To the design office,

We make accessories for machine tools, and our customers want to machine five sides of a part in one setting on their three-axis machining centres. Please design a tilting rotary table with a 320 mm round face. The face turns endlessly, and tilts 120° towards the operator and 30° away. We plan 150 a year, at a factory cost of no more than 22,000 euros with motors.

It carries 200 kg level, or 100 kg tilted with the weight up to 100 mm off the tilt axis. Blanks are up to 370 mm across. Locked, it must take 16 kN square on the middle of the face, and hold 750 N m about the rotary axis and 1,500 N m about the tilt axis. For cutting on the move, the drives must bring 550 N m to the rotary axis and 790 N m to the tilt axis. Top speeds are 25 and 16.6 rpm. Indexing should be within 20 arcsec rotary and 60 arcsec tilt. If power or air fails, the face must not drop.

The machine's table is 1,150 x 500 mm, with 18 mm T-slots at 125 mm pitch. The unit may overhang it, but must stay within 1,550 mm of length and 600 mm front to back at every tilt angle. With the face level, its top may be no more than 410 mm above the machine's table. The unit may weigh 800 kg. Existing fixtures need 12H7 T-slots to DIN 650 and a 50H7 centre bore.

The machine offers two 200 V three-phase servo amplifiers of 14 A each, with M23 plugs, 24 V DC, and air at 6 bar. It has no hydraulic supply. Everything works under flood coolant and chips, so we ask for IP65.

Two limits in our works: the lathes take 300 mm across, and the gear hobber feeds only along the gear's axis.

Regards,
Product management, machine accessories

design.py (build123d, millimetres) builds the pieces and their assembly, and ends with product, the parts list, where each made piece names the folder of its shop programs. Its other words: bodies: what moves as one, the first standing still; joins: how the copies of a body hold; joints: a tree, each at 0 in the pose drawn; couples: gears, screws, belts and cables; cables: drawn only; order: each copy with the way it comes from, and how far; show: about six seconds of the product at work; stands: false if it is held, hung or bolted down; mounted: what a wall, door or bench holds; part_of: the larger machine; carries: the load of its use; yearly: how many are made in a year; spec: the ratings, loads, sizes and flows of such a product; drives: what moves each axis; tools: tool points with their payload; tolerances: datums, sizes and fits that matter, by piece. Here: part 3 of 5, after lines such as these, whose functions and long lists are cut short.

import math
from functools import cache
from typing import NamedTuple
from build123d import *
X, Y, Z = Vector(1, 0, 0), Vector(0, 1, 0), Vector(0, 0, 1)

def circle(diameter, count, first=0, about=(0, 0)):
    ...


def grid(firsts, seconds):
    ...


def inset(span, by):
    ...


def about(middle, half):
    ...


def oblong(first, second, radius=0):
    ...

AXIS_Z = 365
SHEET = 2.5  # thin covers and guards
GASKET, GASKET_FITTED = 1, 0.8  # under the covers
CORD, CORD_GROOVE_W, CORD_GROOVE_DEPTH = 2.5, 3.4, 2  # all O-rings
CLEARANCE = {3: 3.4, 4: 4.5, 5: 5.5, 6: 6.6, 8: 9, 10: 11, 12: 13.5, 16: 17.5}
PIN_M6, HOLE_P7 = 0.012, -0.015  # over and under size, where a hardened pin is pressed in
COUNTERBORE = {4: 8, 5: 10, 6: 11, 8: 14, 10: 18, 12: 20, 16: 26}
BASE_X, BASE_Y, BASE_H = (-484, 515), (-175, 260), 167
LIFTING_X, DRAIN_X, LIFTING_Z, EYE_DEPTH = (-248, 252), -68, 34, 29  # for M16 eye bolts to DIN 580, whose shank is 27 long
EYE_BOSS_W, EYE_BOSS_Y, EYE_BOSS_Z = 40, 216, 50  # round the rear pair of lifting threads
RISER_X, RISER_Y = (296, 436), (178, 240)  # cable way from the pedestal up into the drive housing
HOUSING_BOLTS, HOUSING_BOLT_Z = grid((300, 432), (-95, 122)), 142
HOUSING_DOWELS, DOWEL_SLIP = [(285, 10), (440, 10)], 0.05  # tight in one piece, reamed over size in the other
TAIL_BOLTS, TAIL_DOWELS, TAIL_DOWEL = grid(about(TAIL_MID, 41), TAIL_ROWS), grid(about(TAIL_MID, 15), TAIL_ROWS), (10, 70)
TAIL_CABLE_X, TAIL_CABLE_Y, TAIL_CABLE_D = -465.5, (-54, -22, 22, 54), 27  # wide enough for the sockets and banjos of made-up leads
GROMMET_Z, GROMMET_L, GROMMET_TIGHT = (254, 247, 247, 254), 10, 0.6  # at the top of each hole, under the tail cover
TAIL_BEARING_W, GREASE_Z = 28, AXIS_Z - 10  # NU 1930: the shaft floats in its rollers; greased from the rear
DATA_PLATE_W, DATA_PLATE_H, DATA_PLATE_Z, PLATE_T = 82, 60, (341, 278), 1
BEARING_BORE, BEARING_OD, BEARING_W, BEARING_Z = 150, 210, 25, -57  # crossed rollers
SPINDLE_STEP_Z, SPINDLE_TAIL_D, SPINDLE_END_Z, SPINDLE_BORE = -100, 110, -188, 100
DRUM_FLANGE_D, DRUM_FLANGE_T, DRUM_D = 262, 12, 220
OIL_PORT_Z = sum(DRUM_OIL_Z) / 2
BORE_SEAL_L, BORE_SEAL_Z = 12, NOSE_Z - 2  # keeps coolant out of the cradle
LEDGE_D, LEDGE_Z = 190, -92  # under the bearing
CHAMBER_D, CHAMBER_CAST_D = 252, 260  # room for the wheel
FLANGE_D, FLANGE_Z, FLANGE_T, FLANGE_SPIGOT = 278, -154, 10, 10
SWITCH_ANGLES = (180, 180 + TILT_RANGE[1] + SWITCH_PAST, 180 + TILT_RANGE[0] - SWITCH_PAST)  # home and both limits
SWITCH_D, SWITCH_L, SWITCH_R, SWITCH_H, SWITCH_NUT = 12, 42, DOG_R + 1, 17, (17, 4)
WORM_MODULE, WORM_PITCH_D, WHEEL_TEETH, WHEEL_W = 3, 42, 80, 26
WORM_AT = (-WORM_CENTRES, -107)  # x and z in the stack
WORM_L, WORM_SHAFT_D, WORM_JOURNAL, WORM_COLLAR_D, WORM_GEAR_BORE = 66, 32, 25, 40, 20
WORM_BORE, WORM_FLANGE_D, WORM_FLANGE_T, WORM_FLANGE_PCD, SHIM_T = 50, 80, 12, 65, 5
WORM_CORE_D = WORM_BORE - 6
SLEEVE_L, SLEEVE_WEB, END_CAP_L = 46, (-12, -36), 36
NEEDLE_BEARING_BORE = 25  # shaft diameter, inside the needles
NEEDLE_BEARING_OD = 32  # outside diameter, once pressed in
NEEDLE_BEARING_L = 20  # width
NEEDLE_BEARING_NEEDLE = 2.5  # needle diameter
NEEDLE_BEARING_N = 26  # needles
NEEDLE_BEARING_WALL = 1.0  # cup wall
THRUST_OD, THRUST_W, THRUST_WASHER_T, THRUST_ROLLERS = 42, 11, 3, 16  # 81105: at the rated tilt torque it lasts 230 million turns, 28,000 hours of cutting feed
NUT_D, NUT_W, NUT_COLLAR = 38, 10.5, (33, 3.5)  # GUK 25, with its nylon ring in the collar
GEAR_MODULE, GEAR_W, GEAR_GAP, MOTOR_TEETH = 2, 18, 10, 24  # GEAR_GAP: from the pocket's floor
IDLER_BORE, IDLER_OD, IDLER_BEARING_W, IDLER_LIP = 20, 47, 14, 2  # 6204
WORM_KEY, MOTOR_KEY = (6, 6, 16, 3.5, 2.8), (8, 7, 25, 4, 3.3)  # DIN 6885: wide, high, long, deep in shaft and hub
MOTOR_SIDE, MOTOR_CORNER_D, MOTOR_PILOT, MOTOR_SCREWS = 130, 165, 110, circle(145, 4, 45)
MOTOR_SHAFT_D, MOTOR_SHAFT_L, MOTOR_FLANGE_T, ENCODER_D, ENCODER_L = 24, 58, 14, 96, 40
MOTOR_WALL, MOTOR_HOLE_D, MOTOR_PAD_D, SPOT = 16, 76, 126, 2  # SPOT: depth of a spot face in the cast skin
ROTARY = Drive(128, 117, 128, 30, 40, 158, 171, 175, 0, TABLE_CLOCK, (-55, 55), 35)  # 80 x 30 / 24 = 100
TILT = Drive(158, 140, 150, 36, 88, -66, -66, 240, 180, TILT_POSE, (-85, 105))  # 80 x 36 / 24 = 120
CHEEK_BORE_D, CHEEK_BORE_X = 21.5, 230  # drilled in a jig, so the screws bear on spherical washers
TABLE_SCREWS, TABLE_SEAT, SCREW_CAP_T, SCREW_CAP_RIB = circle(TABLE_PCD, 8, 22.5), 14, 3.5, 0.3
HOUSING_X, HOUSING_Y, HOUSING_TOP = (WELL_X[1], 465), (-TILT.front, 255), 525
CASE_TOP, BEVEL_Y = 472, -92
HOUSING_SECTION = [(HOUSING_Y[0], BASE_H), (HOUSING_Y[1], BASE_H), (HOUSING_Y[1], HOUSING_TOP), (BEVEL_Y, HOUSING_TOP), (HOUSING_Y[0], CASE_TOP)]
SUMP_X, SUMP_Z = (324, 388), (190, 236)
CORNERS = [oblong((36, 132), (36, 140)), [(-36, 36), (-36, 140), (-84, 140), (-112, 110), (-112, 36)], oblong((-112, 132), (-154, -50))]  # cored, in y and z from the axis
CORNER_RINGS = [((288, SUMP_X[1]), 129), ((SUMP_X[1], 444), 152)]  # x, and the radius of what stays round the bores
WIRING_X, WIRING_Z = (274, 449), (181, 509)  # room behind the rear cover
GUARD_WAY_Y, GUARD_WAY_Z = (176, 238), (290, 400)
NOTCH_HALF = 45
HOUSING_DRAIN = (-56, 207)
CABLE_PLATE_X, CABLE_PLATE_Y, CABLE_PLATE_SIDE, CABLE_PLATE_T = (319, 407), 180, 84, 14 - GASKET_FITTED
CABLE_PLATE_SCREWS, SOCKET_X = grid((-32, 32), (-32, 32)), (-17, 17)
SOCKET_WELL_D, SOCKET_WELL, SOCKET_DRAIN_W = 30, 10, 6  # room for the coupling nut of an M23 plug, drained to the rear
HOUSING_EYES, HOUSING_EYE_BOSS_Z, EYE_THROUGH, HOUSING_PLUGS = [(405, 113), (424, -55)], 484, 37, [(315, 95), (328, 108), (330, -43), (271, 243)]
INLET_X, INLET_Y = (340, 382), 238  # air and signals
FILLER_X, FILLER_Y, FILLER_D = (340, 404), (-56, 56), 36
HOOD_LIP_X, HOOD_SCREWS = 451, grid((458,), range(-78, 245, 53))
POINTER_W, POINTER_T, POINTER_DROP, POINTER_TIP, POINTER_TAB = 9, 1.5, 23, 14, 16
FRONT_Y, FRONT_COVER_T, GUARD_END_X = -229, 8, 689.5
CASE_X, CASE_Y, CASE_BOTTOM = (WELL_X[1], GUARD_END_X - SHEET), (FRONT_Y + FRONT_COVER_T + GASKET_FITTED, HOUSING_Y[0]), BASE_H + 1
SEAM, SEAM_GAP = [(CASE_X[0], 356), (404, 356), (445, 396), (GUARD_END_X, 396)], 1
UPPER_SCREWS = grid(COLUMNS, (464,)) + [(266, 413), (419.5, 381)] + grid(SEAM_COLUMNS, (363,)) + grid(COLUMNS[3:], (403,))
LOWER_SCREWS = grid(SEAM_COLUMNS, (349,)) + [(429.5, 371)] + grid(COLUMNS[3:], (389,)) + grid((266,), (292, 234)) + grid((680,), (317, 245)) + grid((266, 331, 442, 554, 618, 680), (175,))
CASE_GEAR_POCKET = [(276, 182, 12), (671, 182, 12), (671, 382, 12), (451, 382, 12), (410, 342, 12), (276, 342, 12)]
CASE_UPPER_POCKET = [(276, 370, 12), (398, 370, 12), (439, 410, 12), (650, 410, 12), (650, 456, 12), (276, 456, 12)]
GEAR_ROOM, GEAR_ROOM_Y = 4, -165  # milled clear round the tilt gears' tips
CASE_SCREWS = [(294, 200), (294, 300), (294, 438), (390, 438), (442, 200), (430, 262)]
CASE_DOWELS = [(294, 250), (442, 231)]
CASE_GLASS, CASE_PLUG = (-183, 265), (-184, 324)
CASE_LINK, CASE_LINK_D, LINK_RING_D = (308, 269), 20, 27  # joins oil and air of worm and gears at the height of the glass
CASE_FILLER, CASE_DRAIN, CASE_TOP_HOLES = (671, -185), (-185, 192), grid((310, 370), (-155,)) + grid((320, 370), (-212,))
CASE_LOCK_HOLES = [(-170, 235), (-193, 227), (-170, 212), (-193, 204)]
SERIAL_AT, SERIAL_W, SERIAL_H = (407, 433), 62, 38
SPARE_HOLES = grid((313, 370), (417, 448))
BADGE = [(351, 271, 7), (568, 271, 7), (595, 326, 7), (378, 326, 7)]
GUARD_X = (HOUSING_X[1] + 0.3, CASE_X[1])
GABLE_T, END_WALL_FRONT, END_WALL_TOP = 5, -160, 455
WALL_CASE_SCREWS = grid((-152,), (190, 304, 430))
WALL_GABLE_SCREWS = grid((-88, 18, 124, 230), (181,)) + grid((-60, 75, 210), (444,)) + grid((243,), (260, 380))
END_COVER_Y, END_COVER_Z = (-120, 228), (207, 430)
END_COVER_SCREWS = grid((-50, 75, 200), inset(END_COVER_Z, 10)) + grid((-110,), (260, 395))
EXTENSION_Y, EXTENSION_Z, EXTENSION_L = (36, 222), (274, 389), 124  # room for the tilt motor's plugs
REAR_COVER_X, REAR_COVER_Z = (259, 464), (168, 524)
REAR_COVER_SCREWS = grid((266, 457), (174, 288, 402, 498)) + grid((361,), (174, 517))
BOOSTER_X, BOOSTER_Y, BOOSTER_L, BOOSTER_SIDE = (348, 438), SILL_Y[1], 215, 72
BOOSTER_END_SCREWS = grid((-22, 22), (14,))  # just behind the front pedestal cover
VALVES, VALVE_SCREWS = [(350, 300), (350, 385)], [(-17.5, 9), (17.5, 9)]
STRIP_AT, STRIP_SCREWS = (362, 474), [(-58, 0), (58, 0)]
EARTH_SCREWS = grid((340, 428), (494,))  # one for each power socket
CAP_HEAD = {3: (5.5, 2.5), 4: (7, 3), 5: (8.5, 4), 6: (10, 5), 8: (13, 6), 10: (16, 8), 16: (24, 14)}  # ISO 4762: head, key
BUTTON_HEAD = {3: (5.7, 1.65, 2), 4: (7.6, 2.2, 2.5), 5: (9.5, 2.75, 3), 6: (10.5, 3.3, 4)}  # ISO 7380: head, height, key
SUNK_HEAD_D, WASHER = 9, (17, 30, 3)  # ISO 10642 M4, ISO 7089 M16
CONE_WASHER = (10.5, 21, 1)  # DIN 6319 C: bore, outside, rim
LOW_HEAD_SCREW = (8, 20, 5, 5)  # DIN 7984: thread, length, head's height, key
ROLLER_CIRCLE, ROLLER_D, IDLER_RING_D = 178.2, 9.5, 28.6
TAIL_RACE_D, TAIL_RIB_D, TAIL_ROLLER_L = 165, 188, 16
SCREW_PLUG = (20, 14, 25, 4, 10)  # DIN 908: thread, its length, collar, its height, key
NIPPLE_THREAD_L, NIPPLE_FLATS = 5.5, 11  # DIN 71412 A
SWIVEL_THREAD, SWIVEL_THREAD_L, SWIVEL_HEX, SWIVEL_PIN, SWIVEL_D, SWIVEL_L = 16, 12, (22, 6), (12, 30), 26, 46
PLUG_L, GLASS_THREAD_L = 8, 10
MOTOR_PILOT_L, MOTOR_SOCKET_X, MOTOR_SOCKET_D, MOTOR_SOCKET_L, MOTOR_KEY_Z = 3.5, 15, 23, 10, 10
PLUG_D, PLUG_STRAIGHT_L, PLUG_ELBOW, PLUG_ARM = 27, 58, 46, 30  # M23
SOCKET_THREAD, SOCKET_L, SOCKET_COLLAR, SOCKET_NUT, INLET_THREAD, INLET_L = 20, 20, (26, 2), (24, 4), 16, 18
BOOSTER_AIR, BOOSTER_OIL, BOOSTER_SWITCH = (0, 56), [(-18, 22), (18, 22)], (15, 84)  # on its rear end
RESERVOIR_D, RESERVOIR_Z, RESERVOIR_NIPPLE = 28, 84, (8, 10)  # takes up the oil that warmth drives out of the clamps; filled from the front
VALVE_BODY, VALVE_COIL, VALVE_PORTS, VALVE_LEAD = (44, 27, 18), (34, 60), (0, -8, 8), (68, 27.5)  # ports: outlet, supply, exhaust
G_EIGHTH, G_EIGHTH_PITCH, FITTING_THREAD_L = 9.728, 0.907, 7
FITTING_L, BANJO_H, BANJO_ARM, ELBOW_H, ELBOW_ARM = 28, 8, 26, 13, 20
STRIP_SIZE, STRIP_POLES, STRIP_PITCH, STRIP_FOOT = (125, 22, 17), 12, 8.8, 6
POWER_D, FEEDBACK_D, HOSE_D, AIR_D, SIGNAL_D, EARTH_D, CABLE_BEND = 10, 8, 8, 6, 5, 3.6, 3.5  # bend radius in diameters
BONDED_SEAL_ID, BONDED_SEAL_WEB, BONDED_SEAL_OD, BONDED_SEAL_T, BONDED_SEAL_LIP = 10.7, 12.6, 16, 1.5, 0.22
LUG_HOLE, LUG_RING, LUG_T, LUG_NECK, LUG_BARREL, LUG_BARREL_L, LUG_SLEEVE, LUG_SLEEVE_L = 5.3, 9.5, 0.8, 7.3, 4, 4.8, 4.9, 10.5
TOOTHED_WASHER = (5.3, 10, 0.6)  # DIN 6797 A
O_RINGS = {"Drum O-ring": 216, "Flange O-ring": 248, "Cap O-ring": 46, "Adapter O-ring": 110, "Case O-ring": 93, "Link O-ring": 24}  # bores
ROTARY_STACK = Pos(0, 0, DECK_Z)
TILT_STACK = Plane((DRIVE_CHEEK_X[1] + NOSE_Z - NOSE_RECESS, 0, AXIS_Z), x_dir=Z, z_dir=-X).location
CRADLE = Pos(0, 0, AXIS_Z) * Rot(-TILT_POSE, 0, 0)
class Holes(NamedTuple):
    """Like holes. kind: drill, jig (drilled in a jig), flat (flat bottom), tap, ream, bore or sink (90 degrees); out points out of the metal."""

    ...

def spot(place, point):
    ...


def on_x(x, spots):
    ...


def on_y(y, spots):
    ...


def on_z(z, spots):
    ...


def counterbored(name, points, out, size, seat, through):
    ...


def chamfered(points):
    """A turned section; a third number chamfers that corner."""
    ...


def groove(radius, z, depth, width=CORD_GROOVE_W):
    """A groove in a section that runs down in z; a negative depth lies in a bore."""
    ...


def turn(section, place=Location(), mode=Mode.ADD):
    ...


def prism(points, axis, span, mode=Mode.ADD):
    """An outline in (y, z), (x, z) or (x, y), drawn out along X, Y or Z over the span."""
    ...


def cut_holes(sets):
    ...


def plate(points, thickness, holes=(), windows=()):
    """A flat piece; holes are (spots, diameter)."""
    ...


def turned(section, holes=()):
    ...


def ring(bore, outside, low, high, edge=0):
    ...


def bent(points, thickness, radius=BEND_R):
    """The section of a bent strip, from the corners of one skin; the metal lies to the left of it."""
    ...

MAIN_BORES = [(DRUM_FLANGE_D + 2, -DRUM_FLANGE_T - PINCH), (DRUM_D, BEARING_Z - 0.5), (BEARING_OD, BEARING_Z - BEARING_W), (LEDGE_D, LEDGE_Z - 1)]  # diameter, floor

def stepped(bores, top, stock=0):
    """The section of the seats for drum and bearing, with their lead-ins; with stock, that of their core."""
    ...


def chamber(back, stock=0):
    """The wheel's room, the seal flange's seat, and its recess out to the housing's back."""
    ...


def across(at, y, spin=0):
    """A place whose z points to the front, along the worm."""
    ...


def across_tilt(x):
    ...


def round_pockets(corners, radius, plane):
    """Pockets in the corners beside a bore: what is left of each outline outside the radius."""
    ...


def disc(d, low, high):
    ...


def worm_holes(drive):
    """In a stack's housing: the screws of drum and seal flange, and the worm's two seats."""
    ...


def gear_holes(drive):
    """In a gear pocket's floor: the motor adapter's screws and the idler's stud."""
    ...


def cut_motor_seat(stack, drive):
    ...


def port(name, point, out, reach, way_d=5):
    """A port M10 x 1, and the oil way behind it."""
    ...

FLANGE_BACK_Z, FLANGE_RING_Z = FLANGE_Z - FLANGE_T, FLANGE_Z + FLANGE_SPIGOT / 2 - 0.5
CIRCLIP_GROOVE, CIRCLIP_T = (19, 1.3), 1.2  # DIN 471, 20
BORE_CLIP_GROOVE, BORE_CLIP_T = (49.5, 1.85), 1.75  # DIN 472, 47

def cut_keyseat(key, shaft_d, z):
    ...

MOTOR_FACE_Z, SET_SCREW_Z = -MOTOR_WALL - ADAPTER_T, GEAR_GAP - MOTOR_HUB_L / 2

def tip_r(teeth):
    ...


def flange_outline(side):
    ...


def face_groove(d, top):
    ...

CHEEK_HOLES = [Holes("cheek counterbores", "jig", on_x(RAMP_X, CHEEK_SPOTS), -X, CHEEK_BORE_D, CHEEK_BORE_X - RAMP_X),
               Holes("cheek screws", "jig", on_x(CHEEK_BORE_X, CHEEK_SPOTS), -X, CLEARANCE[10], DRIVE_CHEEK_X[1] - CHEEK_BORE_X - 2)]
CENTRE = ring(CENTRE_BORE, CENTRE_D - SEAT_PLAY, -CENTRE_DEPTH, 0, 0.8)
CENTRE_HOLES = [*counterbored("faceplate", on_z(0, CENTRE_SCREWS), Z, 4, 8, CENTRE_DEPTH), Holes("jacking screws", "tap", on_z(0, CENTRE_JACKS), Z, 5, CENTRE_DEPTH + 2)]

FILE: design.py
def make_centre_sleeve():
    return turned(CENTRE, CENTRE_HOLES)


# ================================================================ drive housing and gear case
def in_world(at):
    """A spot of the tilt stack's x and z, as x and z of the product."""
    point = spot(TILT_STACK, (at[0], 0, at[1]))
    return point.X, point.Z


TILT_WORM_AT, TILT_PORT_X, FLANGE_SEAT_X = in_world(WORM_AT), in_world((0, OIL_PORT_Z))[0], in_world((0, FLANGE_Z))[0]
WIRING_Y = TILT.rear + SPOT
FILLER_SCREWS = grid(inset(FILLER_X, 8), inset(FILLER_Y, 8))
POINTER_SCREW = (HOUSING_X[0] + POINTER_TAB - 6, 0)
PLATE_SPOTS = [(x + a, CABLE_PLATE_Y + b) for x in CABLE_PLATE_X for a, b in CABLE_PLATE_SCREWS]
VALVE_SPOTS = [(x + a, z - b) for x, z in VALVES for a, b in VALVE_SCREWS]
STRIP_SPOTS = [(STRIP_AT[0] + a, STRIP_AT[1] + b) for a, b in STRIP_SCREWS]
SOCKET_WINDOW = oblong(about(0, 37), about(0, 20), 11)
SOCKET_WINDOWS = [[(x + a, CABLE_PLATE_Y + b, r) for a, b, r in SOCKET_WINDOW] for x in CABLE_PLATE_X]
DRAIN_SEAT = 8
HOUSING_HOLES = [
    *[h.moved(TILT_STACK) for h in worm_holes(TILT)],
    Holes("base", "tap", on_z(BASE_H, HOUSING_BOLTS), -Z, 16, 28),
    Holes("base dowels", "ream", on_z(BASE_H, HOUSING_DOWELS), -Z, 12 + DOWEL_SLIP, 16),
    Holes("gear case", "tap", on_y(HOUSING_Y[0], CASE_SCREWS), -Y, 10, 17),
    Holes("gear case dowels", "ream", on_y(HOUSING_Y[0], CASE_DOWELS), -Y, 10, 12),
    Holes("oil link", "drill", on_y(HOUSING_Y[0], [CASE_LINK]), -Y, CASE_LINK_D, 30),
    Holes("cable plates", "tap", on_z(HOUSING_TOP, PLATE_SPOTS), Z, 6, 11),
    Holes("inlets", "tap", on_z(HOUSING_TOP, grid(INLET_X, (INLET_Y,))), Z, 16, 19, 1.5),
    Holes("oil filler", "flat", [(sum(FILLER_X) / 2, 0, HOUSING_TOP)], Z, FILLER_D, 36),
    Holes("filler cover", "tap", on_z(HOUSING_TOP, FILLER_SCREWS), Z, 5, 10),
    *[Holes("lifting eyes", "tap", on_z(HOUSING_TOP, [at]), Z, 16, depth) for at, depth in zip(HOUSING_EYES, (EYE_DEPTH, EYE_THROUGH))],
    Holes("spare bracket", "tap", on_z(HOUSING_TOP, HOUSING_PLUGS), Z, 6, 12),
    Holes("hood", "tap", on_z(HOUSING_TOP - SHEET, HOOD_SCREWS), Z, 5, 9),
    Holes("pointer", "tap", on_z(HOUSING_TOP, [POINTER_SCREW]), Z, 4, 9),
    *port("bleed port", (TILT_PORT_X, 0, HOUSING_TOP), Z, HOUSING_TOP - AXIS_Z - DRUM_D / 2 + 1),
    Holes("clamp port seat", "flat", [(TILT_PORT_X, WIRING_Y, AXIS_Z)], Y, 24, SPOT),
    *port("clamp port", (TILT_PORT_X, TILT.rear, AXIS_Z), Y, TILT.rear - DRUM_D / 2 + 1),
    Holes("valves", "tap", on_y(WIRING_Y, VALVE_SPOTS), Y, 3, 9),
    Holes("terminal strip", "tap", on_y(WIRING_Y, STRIP_SPOTS), Y, 4, 9),
    Holes("rear cover", "tap", on_y(HOUSING_Y[1], REAR_COVER_SCREWS), Y, 5, 10),
    Holes("drain seat", "flat", on_x(HOUSING_X[0], [HOUSING_DRAIN]), -X, 26, DRAIN_SEAT),
    Holes("drain", "tap", on_x(HOUSING_X[0] + DRAIN_SEAT, [HOUSING_DRAIN]), -X, 16, 14, 1.5),
    Holes("drain", "drill", on_x(HOUSING_X[0] + DRAIN_SEAT, [HOUSING_DRAIN]), -X, 9, SUMP_X[0] - HOUSING_X[0]),
]
EARTH_HOLES = Holes("earth", "tap", on_y(WIRING_Y, EARTH_SCREWS), Y, 5, 9)
NOTCH = [(HOUSING_Y[0] - 25, AXIS_Z - NOTCH_HALF), (0, AXIS_Z - NOTCH_HALF), (0, AXIS_Z + NOTCH_HALF), (HOUSING_Y[0] - 25, AXIS_Z + NOTCH_HALF)]


def housing_rooms(past=0, stock=0):
    """The main core: spindle bores, wheel chamber, oil sump and the corners round them."""
    ledge = in_world((0, LEDGE_Z))[0]
    with BuildPart() as rooms:
        for span, radius in CORNER_RINGS:
            extrude(round_pockets(CORNERS, radius, across_tilt(span[0])), span[1] - span[0], dir=X)
        extrude(round_pockets(CORNERS, CHAMBER_D / 2 - 8, across_tilt(ledge)), SUMP_X[1] - ledge, dir=X)
        for span in ((HOUSING_Y[0], TILT.worm_room[0]), (TILT.worm_room[1], HOUSING_Y[1])):
            turn(disc(WORM_FLANGE_D + 4, -span[1], -span[0]), across(TILT_WORM_AT, 0), Mode.SUBTRACT)
        eye_x, eye_y = HOUSING_EYES[0]
        prism(oblong(about(eye_x, EYE_BOSS_W / 2), (eye_y - EYE_BOSS_W / 2, WIRING_Y), 10), Z, (HOUSING_EYE_BOSS_Z, HOUSING_TOP), Mode.SUBTRACT)
        turn(disc(WORM_CORE_D, -WIRING_Y - 1, TILT.front + past), across(TILT_WORM_AT, 0))
        turn(stepped(MAIN_BORES, past, stock), TILT_STACK)
        turn(chamber(TILT_STACK.position.X - HOUSING_X[1] - past, stock), TILT_STACK)
        prism(oblong(SUMP_X, (SUMP_Z[0], SUMP_Z[1] + 16), 10), Y, TILT.worm_room)
        prism(oblong((ledge, SUMP_X[1]), (SUMP_Z[1], SUMP_Z[1] + 70), 6), Y, TILT.worm_room)
    return rooms.part


def wiring_room(past=0):
    with BuildPart() as room:
        prism(oblong(WIRING_X, WIRING_Z, 10), Y, (WIRING_Y, HOUSING_Y[1] + past))
        prism(oblong(RISER_X, RISER_Y, 10), Z, (BASE_H - past, WIRING_Z[0] + 1))
        for window in SOCKET_WINDOWS:
            prism(window, Z, (WIRING_Z[1] - 2, HOUSING_TOP + past))
    return room.part


def make_drive_housing():
    with BuildPart() as housing:
        prism(HOUSING_SECTION, X, HOUSING_X)
        add([housing_rooms(), wiring_room()], mode=Mode.SUBTRACT)
        prism(NOTCH, X, (FLANGE_SEAT_X, HOUSING_X[1]), Mode.SUBTRACT)
        prism(oblong(GUARD_WAY_Y, GUARD_WAY_Z, 12), X, (WIRING_X[1] - 1, HOUSING_X[1]), Mode.SUBTRACT)
        prism(oblong((HOOD_LIP_X - 0.3, HOUSING_X[1]), HOUSING_Y), Z, (HOUSING_TOP - SHEET, HOUSING_TOP), Mode.SUBTRACT)
        turn(disc(WORM_FLANGE_D + 2, -SPOT, 0), across(TILT_WORM_AT, TILT.rear), Mode.SUBTRACT)
        cut_holes([*HOUSING_HOLES, EARTH_HOLES])
    return housing.part


CASE_SKIN_Y, CASE_SCREW_SEAT, CASE_RING_D = -TILT.floor - SPOT, 4 + BONDED_SEAL_T, 96
CASE_HOLES = [
    *[h.moved(TILT_STACK) for h in gear_holes(TILT)],
    *counterbored("housing", on_y(CASE_SKIN_Y, CASE_SCREWS), -Y, 10, CASE_SCREW_SEAT, CASE_Y[1] - CASE_SKIN_Y),
    Holes("housing dowels", "ream", on_y(CASE_Y[1], CASE_DOWELS), Y, 10 + DOWEL_SLIP, 10),
    Holes("oil link", "drill", on_y(CASE_Y[1], [CASE_LINK]), Y, CASE_LINK_D, CASE_Y[1] - CASE_SKIN_Y + 2),
    Holes("covers", "tap", on_y(CASE_Y[0], UPPER_SCREWS + LOWER_SCREWS), -Y, 5, 9),
    Holes("oil glass", "tap", on_x(CASE_X[0], [CASE_GLASS]), -X, 24, 21, 1.5),
    Holes("oil level", "tap", on_x(CASE_X[0], [CASE_PLUG]), -X, 10, 20, 1),
    Holes("oil filler", "tap", on_z(CASE_TOP, [CASE_FILLER]), Z, SCREW_PLUG[0], SCREW_PLUG[1] + 3, 1.5),
    Holes("oil filler", "drill", on_z(CASE_TOP, [CASE_FILLER]), Z, 14, CASE_TOP - CASE_GEAR_POCKET[2][1] + 20),
    Holes("oil drain", "tap", on_x(CASE_X[1], [CASE_DRAIN]), X, SCREW_PLUG[0], 28, 1.5),
    Holes("spare bracket", "tap", on_z(CASE_TOP, CASE_TOP_HOLES), Z, 5, 8),
    Holes("shipping lock", "tap", on_x(CASE_X[0], CASE_LOCK_HOLES), -X, 8, 9),
    Holes("end wall", "tap", on_x(CASE_X[1], WALL_CASE_SCREWS), X, 5, 10),
]
GEAR_ROOMS = [(at, 2 * (tip_r(teeth) + GEAR_ROOM)) for at, teeth in ((in_world(TILT.idler), TILT.idler_teeth), (TILT_WORM_AT, TILT.worm_teeth))]
CASE_GROOVES = [(TILT_WORM_AT, CASE_RING_D), (CASE_LINK, LINK_RING_D)]


def case_pockets(past=0):
    with BuildPart() as pockets:
        for pocket in (CASE_GEAR_POCKET, CASE_UPPER_POCKET):
            prism(pocket, Y, (CASE_Y[0] - past, CASE_SKIN_Y))
    return pockets.solids()


def make_gear_case():
    with BuildPart() as case:
        prism(oblong(CASE_X, (CASE_BOTTOM, CASE_TOP)), Y, CASE_Y)
        add(case_pockets(), mode=Mode.SUBTRACT)
        for at, d in GEAR_ROOMS:
            turn(disc(d, 0, GEAR_ROOM_Y - CASE_Y[0]), across(at, GEAR_ROOM_Y), Mode.SUBTRACT)
        cut_motor_seat(TILT_STACK, TILT)
        turn(disc(WORM_FLANGE_D + 2, 0, CASE_Y[1] - CASE_SKIN_Y), across(TILT_WORM_AT, CASE_Y[1]), Mode.SUBTRACT)
        for at, d in CASE_GROOVES:
            turn(face_groove(d, CORD_GROOVE_DEPTH), across(at, CASE_Y[1]), Mode.SUBTRACT)
        cut_holes(CASE_HOLES)
    return case.part


GEAR_COVER = [(CASE_X[0], CASE_BOTTOM), (GUARD_END_X, CASE_BOTTOM), *[(x, z - SEAM_GAP / 2) for x, z in SEAM[::-1]]]
UPPER_COVER = [*[(x, z + SEAM_GAP / 2) for x, z in SEAM], (GUARD_END_X, CASE_TOP), (CASE_X[0], CASE_TOP)]
SERIAL_SCREWS = grid(about(0, SERIAL_W / 2 - 4), about(0, SERIAL_H / 2 - 4))
SERIAL_SPOTS = [(SERIAL_AT[0] + x, SERIAL_AT[1] + z) for x, z in SERIAL_SCREWS]
GEAR_COVER_HOLES = [Holes("screws", "drill", on_z(FRONT_COVER_T, LOWER_SCREWS), Z, CLEARANCE[5], FRONT_COVER_T + 1)]

UPPER_COVER_HOLES = [Holes("screws", "drill", on_z(FRONT_COVER_T, UPPER_SCREWS), Z, CLEARANCE[5], FRONT_COVER_T + 1),
                     Holes("serial plate", "tap", on_z(FRONT_COVER_T, SERIAL_SPOTS), Z, 3, FRONT_COVER_T + 1), Holes("second plate", "tap", on_z(FRONT_COVER_T, SPARE_HOLES), Z, 3, 4)]


def make_gear_cover():
    with BuildPart() as cover:
        prism(GEAR_COVER, Z, (0, FRONT_COVER_T))
        cut_holes(GEAR_COVER_HOLES)
    return cover.part


def make_upper_cover():
    with BuildPart() as cover:
        prism(UPPER_COVER, Z, (0, FRONT_COVER_T))
        cut_holes(UPPER_COVER_HOLES)
    return cover.part


def make_case_gasket():
    return plate(oblong(CASE_X, (CASE_BOTTOM, CASE_TOP), 2), GASKET, [(UPPER_SCREWS + LOWER_SCREWS, CLEARANCE[5])], [CASE_GEAR_POCKET, CASE_UPPER_POCKET])


def make_serial_plate():
    return plate(oblong(about(0, SERIAL_W / 2), about(0, SERIAL_H / 2), 3), PLATE_T, [(SERIAL_SCREWS, CLEARANCE[3])])


def make_badge():
    return plate(BADGE, 2 * PLATE_T)


FILLER_COVER, REAR_COVER = oblong(FILLER_X, FILLER_Y, 8), oblong(REAR_COVER_X, REAR_COVER_Z, 4)


def make_filler_cover():
    return plate(FILLER_COVER, POINTER_T, [(FILLER_SCREWS, CLEARANCE[5])])


def make_filler_gasket():
    return plate(FILLER_COVER, GASKET, [(FILLER_SCREWS, CLEARANCE[5]), ([(sum(FILLER_X) / 2, 0)], FILLER_D)])


def make_rear_cover():
    return plate(REAR_COVER, SHEET, [(REAR_COVER_SCREWS, CLEARANCE[5])])


def make_rear_gasket():
    return plate(REAR_COVER, GASKET, [(REAR_COVER_SCREWS, CLEARANCE[5])], [oblong(WIRING_X, WIRING_Z, 10)])


CABLE_PLATE = oblong(about(0, CABLE_PLATE_SIDE / 2), about(0, CABLE_PLATE_SIDE / 2), 4)
SOCKET_Z = CABLE_PLATE_T - SOCKET_WELL
CABLE_PLATE_HOLES = [
    *counterbored("housing", on_z(CABLE_PLATE_T, CABLE_PLATE_SCREWS), Z, 6, 7, CABLE_PLATE_T),
    Holes("socket wells", "flat", on_z(CABLE_PLATE_T, grid(SOCKET_X, (0,))), Z, SOCKET_WELL_D, SOCKET_WELL),
    Holes("sockets", "drill", on_z(SOCKET_Z, grid(SOCKET_X, (0,))), Z, SOCKET_THREAD + 0.5, SOCKET_Z + 1),
]


def make_cable_plate():
    with BuildPart() as block:
        prism(CABLE_PLATE, Z, (0, CABLE_PLATE_T))
        for x in SOCKET_X:
            prism(oblong(about(x, SOCKET_DRAIN_W / 2), (0, CABLE_PLATE_SIDE)), Z, (SOCKET_Z, CABLE_PLATE_T), Mode.SUBTRACT)
        cut_holes(CABLE_PLATE_HOLES)
    return block.part


def make_cable_plate_gasket():
    return plate(CABLE_PLATE, GASKET, [(CABLE_PLATE_SCREWS, CLEARANCE[6])], [SOCKET_WINDOW])


POINTER_X = HOUSING_X[0] - POINTER_T
POINTER_SKIN = [(POINTER_X - POINTER_TIP, HOUSING_TOP - POINTER_DROP), (POINTER_X, HOUSING_TOP - POINTER_DROP), (POINTER_X, HOUSING_TOP), (HOUSING_X[0] + POINTER_TAB, HOUSING_TOP)]
POINTER_NIB = 5


def make_tilt_pointer():
    tip = POINTER_SKIN[0][0]
    with BuildPart() as pointer:
        prism(bent(POINTER_SKIN, POINTER_T, POINTER_T), Y, about(0, POINTER_W / 2))
        for side in (-1, 1):
            prism([(tip, side * 0.5), (tip + POINTER_NIB, side * POINTER_W / 2), (tip, side * POINTER_W / 2)], Z, (AXIS_Z, HOUSING_TOP), Mode.SUBTRACT)
        cut_holes([Holes("screw", "flat", on_z(HOUSING_TOP + POINTER_T, [POINTER_SCREW]), Z, CLEARANCE[4], POINTER_T)])
    return pointer.part


# ================================================================ motor guard
HOOD_SKIN = HOUSING_SECTION[1:]
HOOD_LIP_Y = (BEVEL_Y + 6, HOUSING_Y[1] - 8)
HOOD_INSIDE = bent(HOOD_SKIN, SHEET)[len(HOOD_SKIN):][::-1]
GABLE = [*HOOD_INSIDE, (HOOD_INSIDE[-1][0], BASE_H)]
GABLE_TAPS = Holes("end wall and end cover", "tap", on_z(GABLE_T, WALL_GABLE_SCREWS + END_COVER_SCREWS), Z, 5, GABLE_T + 2)
END_WALL, END_WALL_WINDOW = oblong((END_WALL_FRONT, HOUSING_Y[1]), (BASE_H, END_WALL_TOP), 2), oblong((END_COVER_Y[0] + 22, END_COVER_Y[1] - 8), inset(END_COVER_Z, 22), 10)
EXTENSION_X = (GUARD_END_X + SHEET, GUARD_END_X + EXTENSION_L)
EXTENSION_SKIN = [(EXTENSION_X[0], EXTENSION_Y[0]), (EXTENSION_X[1], EXTENSION_Y[0]), (EXTENSION_X[1], EXTENSION_Y[1]), (EXTENSION_X[0], EXTENSION_Y[1])]


def make_hood():
    with BuildPart() as hood:
        prism(bent(HOOD_SKIN, SHEET), X, GUARD_X)
        prism(oblong((HOOD_LIP_X, GUARD_X[0]), HOOD_LIP_Y), Z, (HOUSING_TOP - SHEET, HOUSING_TOP))
        cut_holes([Holes("screws", "flat", on_z(HOUSING_TOP, HOOD_SCREWS), Z, CLEARANCE[5], SHEET)])
    return hood.part


def make_hood_gable():
    with BuildPart() as gable:
        add(plate(GABLE, GABLE_T, windows=[END_WALL_WINDOW]))
        cut_holes([GABLE_TAPS])
    return gable.part


def make_guard_floor():
    return plate(oblong((GUARD_X[0], GUARD_X[1] - GABLE_T), (GABLE[-1][0], HOUSING_Y[1] - SHEET)), SHEET)


def make_end_wall():
    return plate(END_WALL, SHEET, [(WALL_CASE_SCREWS + WALL_GABLE_SCREWS + END_COVER_SCREWS, CLEARANCE[5])], [END_WALL_WINDOW])


def make_end_cover():
    return plate(oblong(END_COVER_Y, END_COVER_Z, 2), SHEET, [(END_COVER_SCREWS, CLEARANCE[5])], [oblong(inset(EXTENSION_Y, 6), inset(EXTENSION_Z, 6), 6)])


def make_extension():
    with BuildPart() as extension:
        prism(bent(EXTENSION_SKIN, SHEET), Z, EXTENSION_Z)
    return extension.part


def make_extension_side():
    return plate(bent(EXTENSION_SKIN, SHEET)[len(EXTENSION_SKIN):], SHEET)


# ================================================================ bought parts
def hexagon(flats, span, mode=Mode.ADD):
    prism(circle(flats / math.cos(math.radians(30)), 6), Z, span, mode)


def shank(d, length):
    return [(d / 2, 0), (d / 2, -length, min(0.12 * d, 0.6)), (0, -length)]


@cache
def make_cap_screw(d, length):
    head, key = CAP_HEAD[d]
    with BuildPart() as screw:
        turn([(0, d), (head / 2, d, 0.1 * d), (head / 2, 0), *shank(d, length)])
        hexagon(key, (0.45 * d, d), Mode.SUBTRACT)
    return screw.part


def make_low_head_screw():
    d, length, high, key = LOW_HEAD_SCREW
    head = CAP_HEAD[d][0]
    with BuildPart() as screw:
        turn([(0, high), (head / 2, high, 0.1 * d), (head / 2, 0), *shank(d, length)])
        hexagon(key, (0.25 * high, high), Mode.SUBTRACT)
    return screw.part


@cache
def make_button_screw(d, length):
    head, high, key = BUTTON_HEAD[d]
    with BuildPart() as screw:
        with BuildSketch(Plane.XZ):
            with BuildLine():
                Polyline((0.4 * d, high), (0, high), *chamfered([(head / 2, 0), *shank(d, length)])[::-1], (head / 2, 0.15 * high))
                RadiusArc((head / 2, 0.15 * high), (0.4 * d, high), -0.7 * head)
            make_face()
        revolve(axis=Axis.Z)
        hexagon(key, (0.3 * high, high), Mode.SUBTRACT)
    return screw.part


@cache
def make_countersunk_screw(d, length):
    with BuildPart() as screw:
        turn([(0, 0), (SUNK_HEAD_D / 2, 0), (d / 2, (d - SUNK_HEAD_D) / 2), *shank(d, length)[1:]])
        hexagon(BUTTON_HEAD[d][2], (-0.45 * d, 0), Mode.SUBTRACT)
    return screw.part


@cache
def make_set_screw(d, length):
    with BuildPart() as screw:
        turn([(0, 0), *shank(d, length)])
        hexagon(d / 2, (-0.4 * length, 0), Mode.SUBTRACT)
    return screw.part


@cache
def make_dowel(d, length):
    return turned([(0, 0), (d / 2, 0, 0.1 * d), (d / 2, length, 0.1 * d), (0, length)])


def make_pull_dowel():
    d, length = TAIL_DOWEL[0] + PIN_M6, TAIL_DOWEL[1]
    return turned([(0, 0), (d / 2, 0, 0.1 * d), (d / 2, -length, 0.1 * d), (0, -length)], [Holes("puller", "tap", [(0, 0, 0)], Z, 6, 12)])


def make_screw_plug():
    d, length, collar, high, key = SCREW_PLUG
    with BuildPart() as plug:
        turn([(0, high), (collar / 2, high, 0.5), (collar / 2, 0), *shank(d, length)])
        hexagon(key, (high - 0.75 * key, high), Mode.SUBTRACT)
    return plug.part


def make_grease_nipple():
    with BuildPart() as nipple:
        hexagon(NIPPLE_FLATS, (0, 3))
        turn([(0, 10.5), (1.6, 10.5), (3.25, 7.9), (3.25, 6.8), (2.45, 5.8), (2.45, 4.4), (3, 3), (3, 0), *shank(10, NIPPLE_THREAD_L)])
        turn(disc(2.5, -NIPPLE_THREAD_L, 3), mode=Mode.SUBTRACT)
    return nipple.part


def make_washer():
    return turned(ring(*WASHER[:2], 0, WASHER[2]))


def make_spherical_washer():
    bore, outside, rim = CONE_WASHER
    seat = [(d / 2, -rim - (CHEEK_BORE_D - d) / 2 * CHEEK_HOLES[0].point) for d in (outside, bore)]
    return turned([(bore / 2, 0), (outside / 2, 0), *seat])


def make_screw_cap():
    r, step = COUNTERBORE[10] / 2, (SCREW_CAP_T - 0.5) / 2
    ribs = [point for z in (2 * step, step) for point in ((r + SCREW_CAP_RIB, z), (r - SCREW_CAP_RIB, z - step))]
    return turned([(0, SCREW_CAP_T), (r, SCREW_CAP_T), (r, 2 * step), *ribs, (0, 0)])


def make_bore_seal():
    r = SPINDLE_BORE / 2 + 0.15
    return turned([(0, 0), (r, 0, 1), (r, -BORE_SEAL_L, 0.5), (r - 2.5, -BORE_SEAL_L), (r - 2.5, -2.5), (0, -2.5)])


def make_grommet(d):
    return turned(ring(d, TAIL_CABLE_D + GROMMET_TIGHT, 0, GROMMET_L, 1))


def make_bonded_seal_ring():
    return turned(ring(BONDED_SEAL_WEB, BONDED_SEAL_OD, 0, BONDED_SEAL_T))


def make_bonded_seal_lip():
    r, web = BONDED_SEAL_ID / 2, BONDED_SEAL_WEB / 2 - 0.01
    half = [(r, 0.3 * BONDED_SEAL_T), (r + (web - r) / 4, -BONDED_SEAL_LIP), ((r + web) / 2, -BONDED_SEAL_LIP), (web, 0)]
    return turned(half + [(a, BONDED_SEAL_T - z) for a, z in half[::-1]])


def make_toothed_washer():
    bore, outside, thick = TOOTHED_WASHER
    with BuildPart() as washer:
        turn(ring(bore, outside, 0, thick))
        with PolarLocations(outside / 2, 8):
            Box(2, 1.6, 3 * thick, mode=Mode.SUBTRACT)
    return washer.part


def along_lug(x):
    return Plane.YZ.offset(x).location * Pos(0, LUG_BARREL / 2)


def make_earth_lug():
    with BuildPart() as lug:
        turn(ring(LUG_HOLE, LUG_RING, 0, LUG_T))
        prism(oblong((LUG_HOLE / 2 + 1, LUG_NECK - 0.2), about(0, 0.425 * LUG_BARREL)), Z, (0, LUG_T))
        turn(ring(LUG_BARREL - 2 * LUG_T, LUG_BARREL, 0, LUG_BARREL_L), along_lug(LUG_NECK - LUG_T))
    return lug.part


def make_earth_lug_sleeve():
    with BuildPart() as sleeve:
        turn(ring(LUG_BARREL + 0.06, LUG_SLEEVE, 0, LUG_SLEEVE_L), along_lug(LUG_NECK))
    return sleeve.part


@cache
def make_o_ring(name):
    with BuildPart() as o_ring:
        Torus((O_RINGS[name] + CORD) / 2, CORD / 2)
    return o_ring.part


@cache
def make_shaft_seal(shaft, outside, width, dust_lip=False):
    r, room = shaft / 2, (outside - shaft) / 2
    case = [(0.93, 0), (1, 0.1), (1, 0.9), (0.93, 1), (0.76, 1), (0.72, 0.28)]
    lip = [(0.3, 0.28), (0.36, 0.88), (0.23, 0.95), (0, 0.72), (0.2, 0.28), *([(0.2, 0.18), (0, 0.1), (0, 0.04)] if dust_lip else []), (0.22, 0)]
    return turned([(r + a * room, b * width) for a, b in case] + [(r + a * width, b * width) for a, b in lip])


def make_roller_outer_ring():
    r, track, middle = ROLLER_CIRCLE / 2 + 0.25, ROLLER_D / math.sqrt(2), BEARING_W / 2
    return turned([(r, 0), (BEARING_OD / 2, 0, 1.2), (BEARING_OD / 2, BEARING_W, 1.2), (r, BEARING_W), (r, middle + track), (r + track, middle), (r, middle - track)])


def make_roller_inner_ring():
    r, track, middle = ROLLER_CIRCLE / 2, ROLLER_D / math.sqrt(2), BEARING_W / 2
    rollers = [(r - 0.25, middle - track), (r, middle - track), (r + track, middle), (r, middle + track), (r - 0.25, middle + track)]
    return turned([(BEARING_BORE / 2, 0, 1.2), (r - 0.25, 0), *rollers, (r - 0.25, BEARING_W), (BEARING_BORE / 2, BEARING_W, 1.2)])


def make_tail_outer_ring():
    """With its rollers, and a groove and hole for the grease."""
    rib, rollers, span = TAIL_RIB_D / 2, TAIL_RACE_D / 2 + 0.05, about(TAIL_BEARING_W / 2, TAIL_ROLLER_L / 2)
    outside = [(BEARING_OD / 2, TAIL_BEARING_W, 1.2), *groove(BEARING_OD / 2, TAIL_BEARING_W / 2, 1.5, 5), (BEARING_OD / 2, 0, 1.2)]
    section = [*outside, (rib, 0), (rib, span[0]), (rollers, span[0], 0.5), (rollers, span[1], 0.5), (rib, span[1]), (rib, TAIL_BEARING_W)]
    return turned(section, [Holes("grease", "flat", [(BEARING_OD / 2, 0, TAIL_BEARING_W / 2)], X, 3, BEARING_OD / 2 - rollers + 1)])


def make_tail_inner_ring():
    return turned(ring(BEARING_BORE, TAIL_RACE_D, 0, TAIL_BEARING_W, 1.2))


def make_idler_outer_ring():
    return turned(ring(IDLER_RING_D + 0.1, IDLER_OD, 0, IDLER_BEARING_W, 0.3))


def make_idler_inner_ring():
    return turned(ring(IDLER_BORE, IDLER_RING_D, 0, IDLER_BEARING_W, 0.3))


def make_needle_bearing_cup():
    with BuildPart() as cup:
        Cylinder(NEEDLE_BEARING_OD / 2, NEEDLE_BEARING_L)
        fillet(cup.edges().filter_by(GeomType.CIRCLE), 0.8 * NEEDLE_BEARING_WALL)  # drawn and rolled over
        Cylinder(NEEDLE_BEARING_OD / 2 - NEEDLE_BEARING_WALL, NEEDLE_BEARING_L - 2 * NEEDLE_BEARING_WALL, mode=Mode.SUBTRACT)
        Cylinder(NEEDLE_BEARING_BORE / 2 + 0.2 * NEEDLE_BEARING_NEEDLE, NEEDLE_BEARING_L, mode=Mode.SUBTRACT)  # the lips keep the cage in
    return Pos(0, 0, NEEDLE_BEARING_L / 2) * cup.part


def make_needle_bearing_needles():
    middle, room = (NEEDLE_BEARING_BORE + NEEDLE_BEARING_NEEDLE) / 2, NEEDLE_BEARING_L - 2 * NEEDLE_BEARING_WALL
    with BuildPart() as needles:
        Cylinder(middle + 0.25 * NEEDLE_BEARING_NEEDLE, room - 0.2)  # the cage
        Cylinder(middle - 0.2 * NEEDLE_BEARING_NEEDLE, room, mode=Mode.SUBTRACT)
        with PolarLocations(middle, NEEDLE_BEARING_N):
            Cylinder(NEEDLE_BEARING_NEEDLE / 2 - 0.01, room - 0.4 * NEEDLE_BEARING_NEEDLE - 0.6)
    return Pos(0, 0, NEEDLE_BEARING_L / 2) * needles.part


def make_thrust_housing_washer():
    return turned(ring(WORM_JOURNAL + 1, THRUST_OD, 0, THRUST_WASHER_T, 0.5))


def make_thrust_rollers():
    roller, middle = THRUST_W - 2 * THRUST_WASHER_T, (WORM_JOURNAL + THRUST_OD) / 4
    with BuildPart() as rollers:
        turn(ring(WORM_JOURNAL + 0.2, THRUST_OD - 0.4, *about(THRUST_W / 2, 0.35 * roller)))  # the cage
        with Locations((0, 0, THRUST_W / 2)):
            with PolarLocations(middle, THRUST_ROLLERS):
                Cylinder(roller / 2 - 0.01, roller, rotation=(0, 90, 0))
    return rollers.part


def make_thrust_shaft_washer():
    return turned(ring(WORM_JOURNAL, THRUST_OD - 0.2, THRUST_W - THRUST_WASHER_T, THRUST_W, 0.5))


def make_worm_nut():
    with BuildPart() as nut:
        collar, body = NUT_COLLAR[0] / 2, NUT_W - NUT_COLLAR[1]
        turn([(WORM_JOURNAL / 2, 0), (NUT_D / 2, 0, 2.5), (NUT_D / 2, body, 0.5), (collar, body), (collar, NUT_W, 1), (WORM_JOURNAL / 2, NUT_W)])
        with PolarLocations(NUT_D / 2, 4):
            Box(4, 5, 3 * NUT_W, mode=Mode.SUBTRACT)
    return nut.part


def make_shaft_circlip():
    r = CIRCLIP_GROOVE[0] / 2
    with BuildPart() as clip:
        with BuildSketch():
            with Locations((0, 0.5)):
                Circle(r + 2.1)
            with Locations((0, -r - 1)):
                RectangleRounded(11.6, 5, 1.5)
            Circle(r, mode=Mode.SUBTRACT)
            with Locations((0, -r)):
                Rectangle(3.6, r, mode=Mode.SUBTRACT)
            with Locations(*grid((-3.8, 3.8), (-r - 1.4,))):
                Circle(1, mode=Mode.SUBTRACT)
        extrude(amount=CIRCLIP_T)
    return clip.part


def make_bore_circlip():
    r = BORE_CLIP_GROOVE[0] / 2
    with BuildPart() as clip:
        with BuildSketch():
            Circle(r)
            with Locations((0, -0.9)):
                Circle(r - 3.5, mode=Mode.SUBTRACT)
            with Locations((0, 4.6 - r)):
                RectangleRounded(18, 5.6, 1.5)
            with Locations((0, -r)):
                Rectangle(7.3, r, mode=Mode.SUBTRACT)
            with Locations(*grid((-6.2, 6.2), (4.8 - r,))):
                Circle(1.25, mode=Mode.SUBTRACT)
        extrude(amount=BORE_CLIP_T)
    return clip.part


@cache
def make_key(size):
    with BuildPart() as key:
        with BuildSketch():
            SlotOverall(size[2], size[0])
        extrude(amount=size[1])
        chamfer(key.edges().group_by(Axis.Z)[0] + key.edges().group_by(Axis.Z)[-1], 0.3)
    return key.part


def motor_sockets(drive):
    """Power and feedback, on the encoder's cover; z points out of each."""
    return [Plane((x, MOTOR_SIDE / 2, -drive.motor_length - ENCODER_L / 2), x_dir=Z, z_dir=Y).location for x in (MOTOR_SOCKET_X, -MOTOR_SOCKET_X)]


def make_motor(drive):
    back, cover = -drive.motor_length, -drive.motor_length - ENCODER_L - drive.brake_length
    with BuildPart() as motor:
        with BuildSketch(Plane.XY.offset(back)):
            Rectangle(MOTOR_SIDE - 2, MOTOR_SIDE - 2)
            Rectangle(MOTOR_SIDE - 2, MOTOR_SIDE - 2, rotation=45, mode=Mode.INTERSECT)
        extrude(amount=drive.motor_length)
        extrude(flange_outline(MOTOR_SIDE), MOTOR_FLANGE_T, dir=-Z)
        turn([(0, MOTOR_PILOT_L), (MOTOR_PILOT / 2 - 0.02, MOTOR_PILOT_L, 0.5), (MOTOR_PILOT / 2 - 0.02, 0), (0, 0)])
        turn([(0, back), (ENCODER_D / 2, back), (ENCODER_D / 2, cover, 3), (0, cover)])
        for socket in motor_sockets(drive):
            turn(disc(MOTOR_SOCKET_D, -MOTOR_SIDE / 4, 0), socket)
        turn(disc(MOTOR_SHAFT_D + 0.1, back + 10, MOTOR_PILOT_L), mode=Mode.SUBTRACT)
        turn(disc(MOTOR_SIDE / 2 + 0.5, back + 20, -25), mode=Mode.SUBTRACT)
        cut_holes([Holes("screws", "flat", on_z(0, MOTOR_SCREWS), Z, CLEARANCE[8], MOTOR_FLANGE_T)])
    return motor.part


def make_rotor(drive):
    shaft, core, back = MOTOR_SHAFT_D / 2, MOTOR_SIDE / 4, -drive.motor_length
    with BuildPart() as rotor:
        turn([(0, MOTOR_SHAFT_L), (shaft, MOTOR_SHAFT_L, 1), (shaft, -25.1), (core, -25.1), (core, back + 20.1), (shaft, back + 20.1), (shaft, back + 11), (0, back + 11)])
        cut_keyseat(MOTOR_KEY, MOTOR_SHAFT_D, MOTOR_KEY_Z - MOTOR_FACE_Z)
    return rotor.part


COUPLING_NUT = Holes("coupling", "tap", [(0, 0, -MOTOR_SOCKET_L)], -Z, MOTOR_SOCKET_D, MOTOR_SOCKET_L, 1)


def plug_body(length):
    r = PLUG_D / 2
    return [(0, 0), (MOTOR_SOCKET_D / 2, 0), (MOTOR_SOCKET_D / 2, -MOTOR_SOCKET_L), (r, -MOTOR_SOCKET_L, 0.5), (r, 12, 0.5), (r - 1.5, 12), (r - 1.5, length, 2), (0, length)]


def make_straight_plug():
    return turned(plug_body(PLUG_STRAIGHT_L))


def make_angled_plug():
    with BuildPart() as plug:
        turn(plug_body(PLUG_ELBOW + PLUG_D / 2 - 1))
        turn(disc(PLUG_D - 7, 0, PLUG_ARM), Plane((0, 0, PLUG_ELBOW), z_dir=X).location)
    return plug.part


def make_socket():
    """An M23 receptacle: the plug's coupling nut screws on above the collar, and a lock nut on the shank."""
    r, (collar, high) = MOTOR_SOCKET_D / 2, SOCKET_COLLAR
    mouth = [(0, SOCKET_WELL - 2), (r - 4, SOCKET_WELL - 2), (r - 4, high), (r - 1.5, high), (r - 1.5, SOCKET_WELL), (r, SOCKET_WELL, 0.5)]
    return turned([*mouth, (r, high), (collar / 2, high), (collar / 2, 0), *shank(SOCKET_THREAD, SOCKET_L)])


def make_signal_socket():
    return turned([(0, 3.5), (4.2, 3.5), (4.2, -5), (6, -5), (6, 4), (10, 4, 0.4), (10, 0), *shank(INLET_THREAD, INLET_L)])


def make_air_inlet():
    with BuildPart() as inlet:
        hexagon(19, (0, 6))
        turn([(0, 9), (7.5, 9), (7.5, 0), *shank(INLET_THREAD, INLET_L)])
        cut_holes([Holes("supply", "flat", [(0, 0, 9)], Z, 10, 16), Holes("outlets", "flat", on_z(-INLET_L, grid((-3.5, 3.5), (0,))), -Z, AIR_D, 12)])
    return inlet.part


@cache
def make_oil_glass(thread, head, high):
    with BuildPart() as glass:
        turn([(0, high / 2), (head / 2, high / 2, 0.5), (head / 2, 0), *shank(thread, GLASS_THREAD_L)])
        hexagon(head - 5, (0, high))
        turn(disc(thread - 6, high - 2, high), mode=Mode.SUBTRACT)
        turn(disc(thread - 6, -GLASS_THREAD_L, high - 4), mode=Mode.SUBTRACT)
    return glass.part


def make_switch():
    return turned(disc(SWITCH_D, 0, SWITCH_L))


def make_lock_nut(thread, flats, high):
    with BuildPart() as nut:
        hexagon(flats, (0, high))
        turn(disc(thread, 0, high), mode=Mode.SUBTRACT)
    return nut.part


SWIVEL_OUTLET, SWIVEL_INLET = Holes("outlet", "tap", [(0, 0, -SWIVEL_THREAD_L)], -Z, 10, 10, 1), Holes("inlet", "tap", [(0, 0, SWIVEL_L)], Z, 10, 10, 1)


def make_swivel_stem():
    with BuildPart() as stem:
        hexagon(SWIVEL_HEX[0], (0, SWIVEL_HEX[1]))
        turn([(0, SWIVEL_PIN[1]), (SWIVEL_PIN[0] / 2, SWIVEL_PIN[1]), (SWIVEL_PIN[0] / 2, 0), *shank(SWIVEL_THREAD, SWIVEL_THREAD_L)])
        turn(disc(4, -SWIVEL_THREAD_L, SWIVEL_PIN[1]), mode=Mode.SUBTRACT)
        cut_holes([SWIVEL_OUTLET])
    return stem.part


def make_swivel_body():
    with BuildPart() as body:
        turn(ring(4, SWIVEL_D, SWIVEL_HEX[1] + 0.1, SWIVEL_L, 1))
        turn(disc(SWIVEL_PIN[0] + 0.06, 0, SWIVEL_PIN[1] + 0.1), mode=Mode.SUBTRACT)
        cut_holes([SWIVEL_INLET])
    return body.part


BOOSTER_THREADS = [
    Holes("oil", "tap", on_y(BOOSTER_L, BOOSTER_OIL), Y, 10, 10, 1),
    Holes("air", "tap", on_y(BOOSTER_L, [BOOSTER_AIR]), Y, G_EIGHTH, 9, G_EIGHTH_PITCH),
    Holes("mounting", "tap", on_y(0, BOOSTER_END_SCREWS), -Y, 8, 18),
]


def make_booster():
    half, along = BOOSTER_SIDE / 2, Plane((0, 0, BOOSTER_SIDE / 2), z_dir=Y).location
    with BuildPart() as booster:
        for span in ((0, 30), (120, 135), (BOOSTER_L - 35, BOOSTER_L)):
            prism(oblong(about(0, half), (0, BOOSTER_SIDE), 5), Y, span)
        turn([(0, 0), (half - 2, 0), (half - 2, 125), (half / 2, 125), (half / 2, BOOSTER_L), (0, BOOSTER_L)], along)
        for x, y in grid(about(0, half - 7), about(0, half - 7)):
            turn(disc(8, 0, BOOSTER_L), along * Pos(x, y))
        prism(oblong(about(0, 28), (BOOSTER_L - 32, BOOSTER_L), 3), Z, (BOOSTER_SIDE, BOOSTER_SWITCH[1] + 12))
        reservoir = Plane((0, 0, RESERVOIR_Z), z_dir=Y).location
        turn(disc(RESERVOIR_D, 0, BOOSTER_L - 32), reservoir)
        turn(disc(RESERVOIR_NIPPLE[0], -RESERVOIR_NIPPLE[1], 0), reservoir)
        cut_holes(BOOSTER_THREADS)
    return booster.part


VALVE_MID = VALVE_BODY[2] / 2
VALVE_THREADS = [Holes("outlet", "tap", [(VALVE_PORTS[0], VALVE_BODY[1] / 2, VALVE_MID)], Y, G_EIGHTH, 8, G_EIGHTH_PITCH),
                 Holes("supply and exhaust", "tap", [(x, -VALVE_BODY[1] / 2, VALVE_MID) for x in VALVE_PORTS[1:]], -Y, G_EIGHTH, 8, G_EIGHTH_PITCH)]


def make_valve():
    long, tall, thick = VALVE_BODY
    with BuildPart() as valve:
        prism(oblong(about(0, long / 2), about(0, tall / 2)), Z, (0, thick))
        prism(oblong((-long / 2 - 5, VALVE_COIL[0]), about(0, tall / 2 - 0.5)), Z, (0.3, thick - 0.3))
        prism(oblong(VALVE_COIL, (-tall / 2, VALVE_LEAD[1] + 11), 1), Z, (0.3, thick - 0.3))
        turn(disc(13, VALVE_COIL[1], VALVE_LEAD[0]), Plane((0, VALVE_LEAD[1], VALVE_MID), z_dir=X).location)
        cut_holes([Holes("screws", "flat", on_z(0, VALVE_SCREWS), -Z, CLEARANCE[3], thick), *VALVE_THREADS])
    return valve.part


def make_hose_fitting():
    with BuildPart() as fitting:
        hexagon(14, (0, 7))
        turn([(0, FITTING_L), (6, FITTING_L, 1), (6, 0), *shank(10, FITTING_THREAD_L)])
        turn(disc(4, -FITTING_THREAD_L, FITTING_L), mode=Mode.SUBTRACT)
    return fitting.part


def make_banjo():
    arm = Plane((0, 0, BANJO_H), z_dir=X).location
    with BuildPart() as banjo:
        turn([(0, 14), (9, 14, 1), (9, 0, 1), *shank(10, FITTING_THREAD_L)])
        hexagon(14, (14, 19))
        turn(disc(10, 0, BANJO_ARM), arm)
        turn(disc(5, -FITTING_THREAD_L, BANJO_H + 3), mode=Mode.SUBTRACT)
        turn(disc(4, 0, BANJO_ARM), arm, Mode.SUBTRACT)
    return banjo.part


def make_air_elbow():
    arm = Plane((0, 0, ELBOW_H), z_dir=X).location
    with BuildPart() as elbow:
        hexagon(12, (0, 5))
        turn([(0, ELBOW_H + 6), (5.8, ELBOW_H + 6, 1), (5.8, 0), *shank(G_EIGHTH, FITTING_THREAD_L)])
        turn(disc(10, 0, ELBOW_ARM), arm)
        turn(disc(5, -FITTING_THREAD_L, ELBOW_H + 3), mode=Mode.SUBTRACT)
        turn(disc(4, 0, ELBOW_ARM), arm, Mode.SUBTRACT)
    return elbow.part


def make_silencer():
    with BuildPart() as silencer:
        hexagon(12, (0, 4))
        turn([(0, 16), (4, 16), (5.5, 0), *shank(G_EIGHTH, FITTING_THREAD_L)])
    return silencer.part


def make_terminal_strip():
    long, wide, high = STRIP_SIZE
    with BuildPart() as strip:
        prism(oblong(about(0, long / 2), about(0, wide / 2), 2), Z, (0, STRIP_FOOT))
        prism(oblong(about(0, STRIP_POLES * STRIP_PITCH / 2 + 0.7), about(0, wide / 2)), Z, (0, high))
        with Locations((0, 0, high)):
            with GridLocations(STRIP_PITCH, 0, STRIP_POLES, 1):
                Box(STRIP_PITCH - 1.4, wide, high, mode=Mode.SUBTRACT)
        with Locations((0, 0, high / 2)):
            with GridLocations(STRIP_PITCH, wide / 2, STRIP_POLES, 2):
                Cylinder(3, 6)
        cut_holes([Holes("screws", "flat", on_z(0, STRIP_SCREWS), -Z, CLEARANCE[4], STRIP_FOOT)])
    return strip.part


# ================================================================ where the pieces lie
FLIP = Rot(180, 0, 0)


def at_z(z):
    return Pos(0, 0, z)


def meshed(teeth, spin, other_teeth, toward):
    """How far a gear is turned that meshes with one turned by spin."""
    return toward + 180 - (180 - teeth * (toward - spin)) / other_teeth


class Train:
    """The places of one axis's pieces."""

    def __init__(self, stack, drive):
        spin = -WHEEL_TEETH * drive.wheel_angle
        idler_spin = meshed(drive.worm_teeth, spin, drive.idler_teeth, drive.idler_angle)
        self.stack, self.drive = stack, drive
        self.spindle = stack * Rot(0, 0, drive.wheel_angle)
        self.dog_ring = self.spindle * at_z(FLANGE_BACK_Z - SWITCH_H) * Rot(0, 0, SWITCH_ANGLES[0])
        self.worm = stack * across(WORM_AT, 0, spin)
        self.sleeve = stack * across(WORM_AT, -drive.front - SHIM_T)
        self.end_cap = stack * across(WORM_AT, drive.rear) * FLIP
        self.needles = [self.sleeve * at_z(SLEEVE_WEB[1] + 2), self.end_cap * at_z(2 - END_CAP_L)]
        self.thrusts = [self.sleeve * at_z(SLEEVE_WEB[1]) * FLIP, self.sleeve * at_z(SLEEVE_WEB[0])]
        self.worm_gear = self.worm * at_z(drive.floor)
        self.stud = stack * across(drive.idler, -drive.floor)
        self.idler = self.stud * Rot(0, 0, idler_spin)
        self.motor_gear = stack * across(drive.motor, -drive.floor, meshed(drive.idler_teeth, idler_spin, MOTOR_TEETH, drive.motor_angle))
        self.motor = stack * across(drive.motor, -drive.floor, drive.socket_angle) * at_z(MOTOR_FACE_Z)
        self.sockets = [self.motor * socket for socket in motor_sockets(drive)]


def at_y(y):
    """For a flat piece drawn in x and z: its back lies at y."""
    return Plane.XZ.offset(-y).location


def at_x(x):
    """For a flat piece drawn in y and z: its left face lies at x."""
    return Plane.YZ.offset(x).location


def pointing(point, out, arm):
    return Plane(point, x_dir=arm, z_dir=out).location


def within(places, inner):
    return [outer * place for outer in places for place in inner]

TRAINS = ROTARY_TRAIN, TILT_TRAIN = Train(CRADLE * ROTARY_STACK, ROTARY), Train(TILT_STACK, TILT)
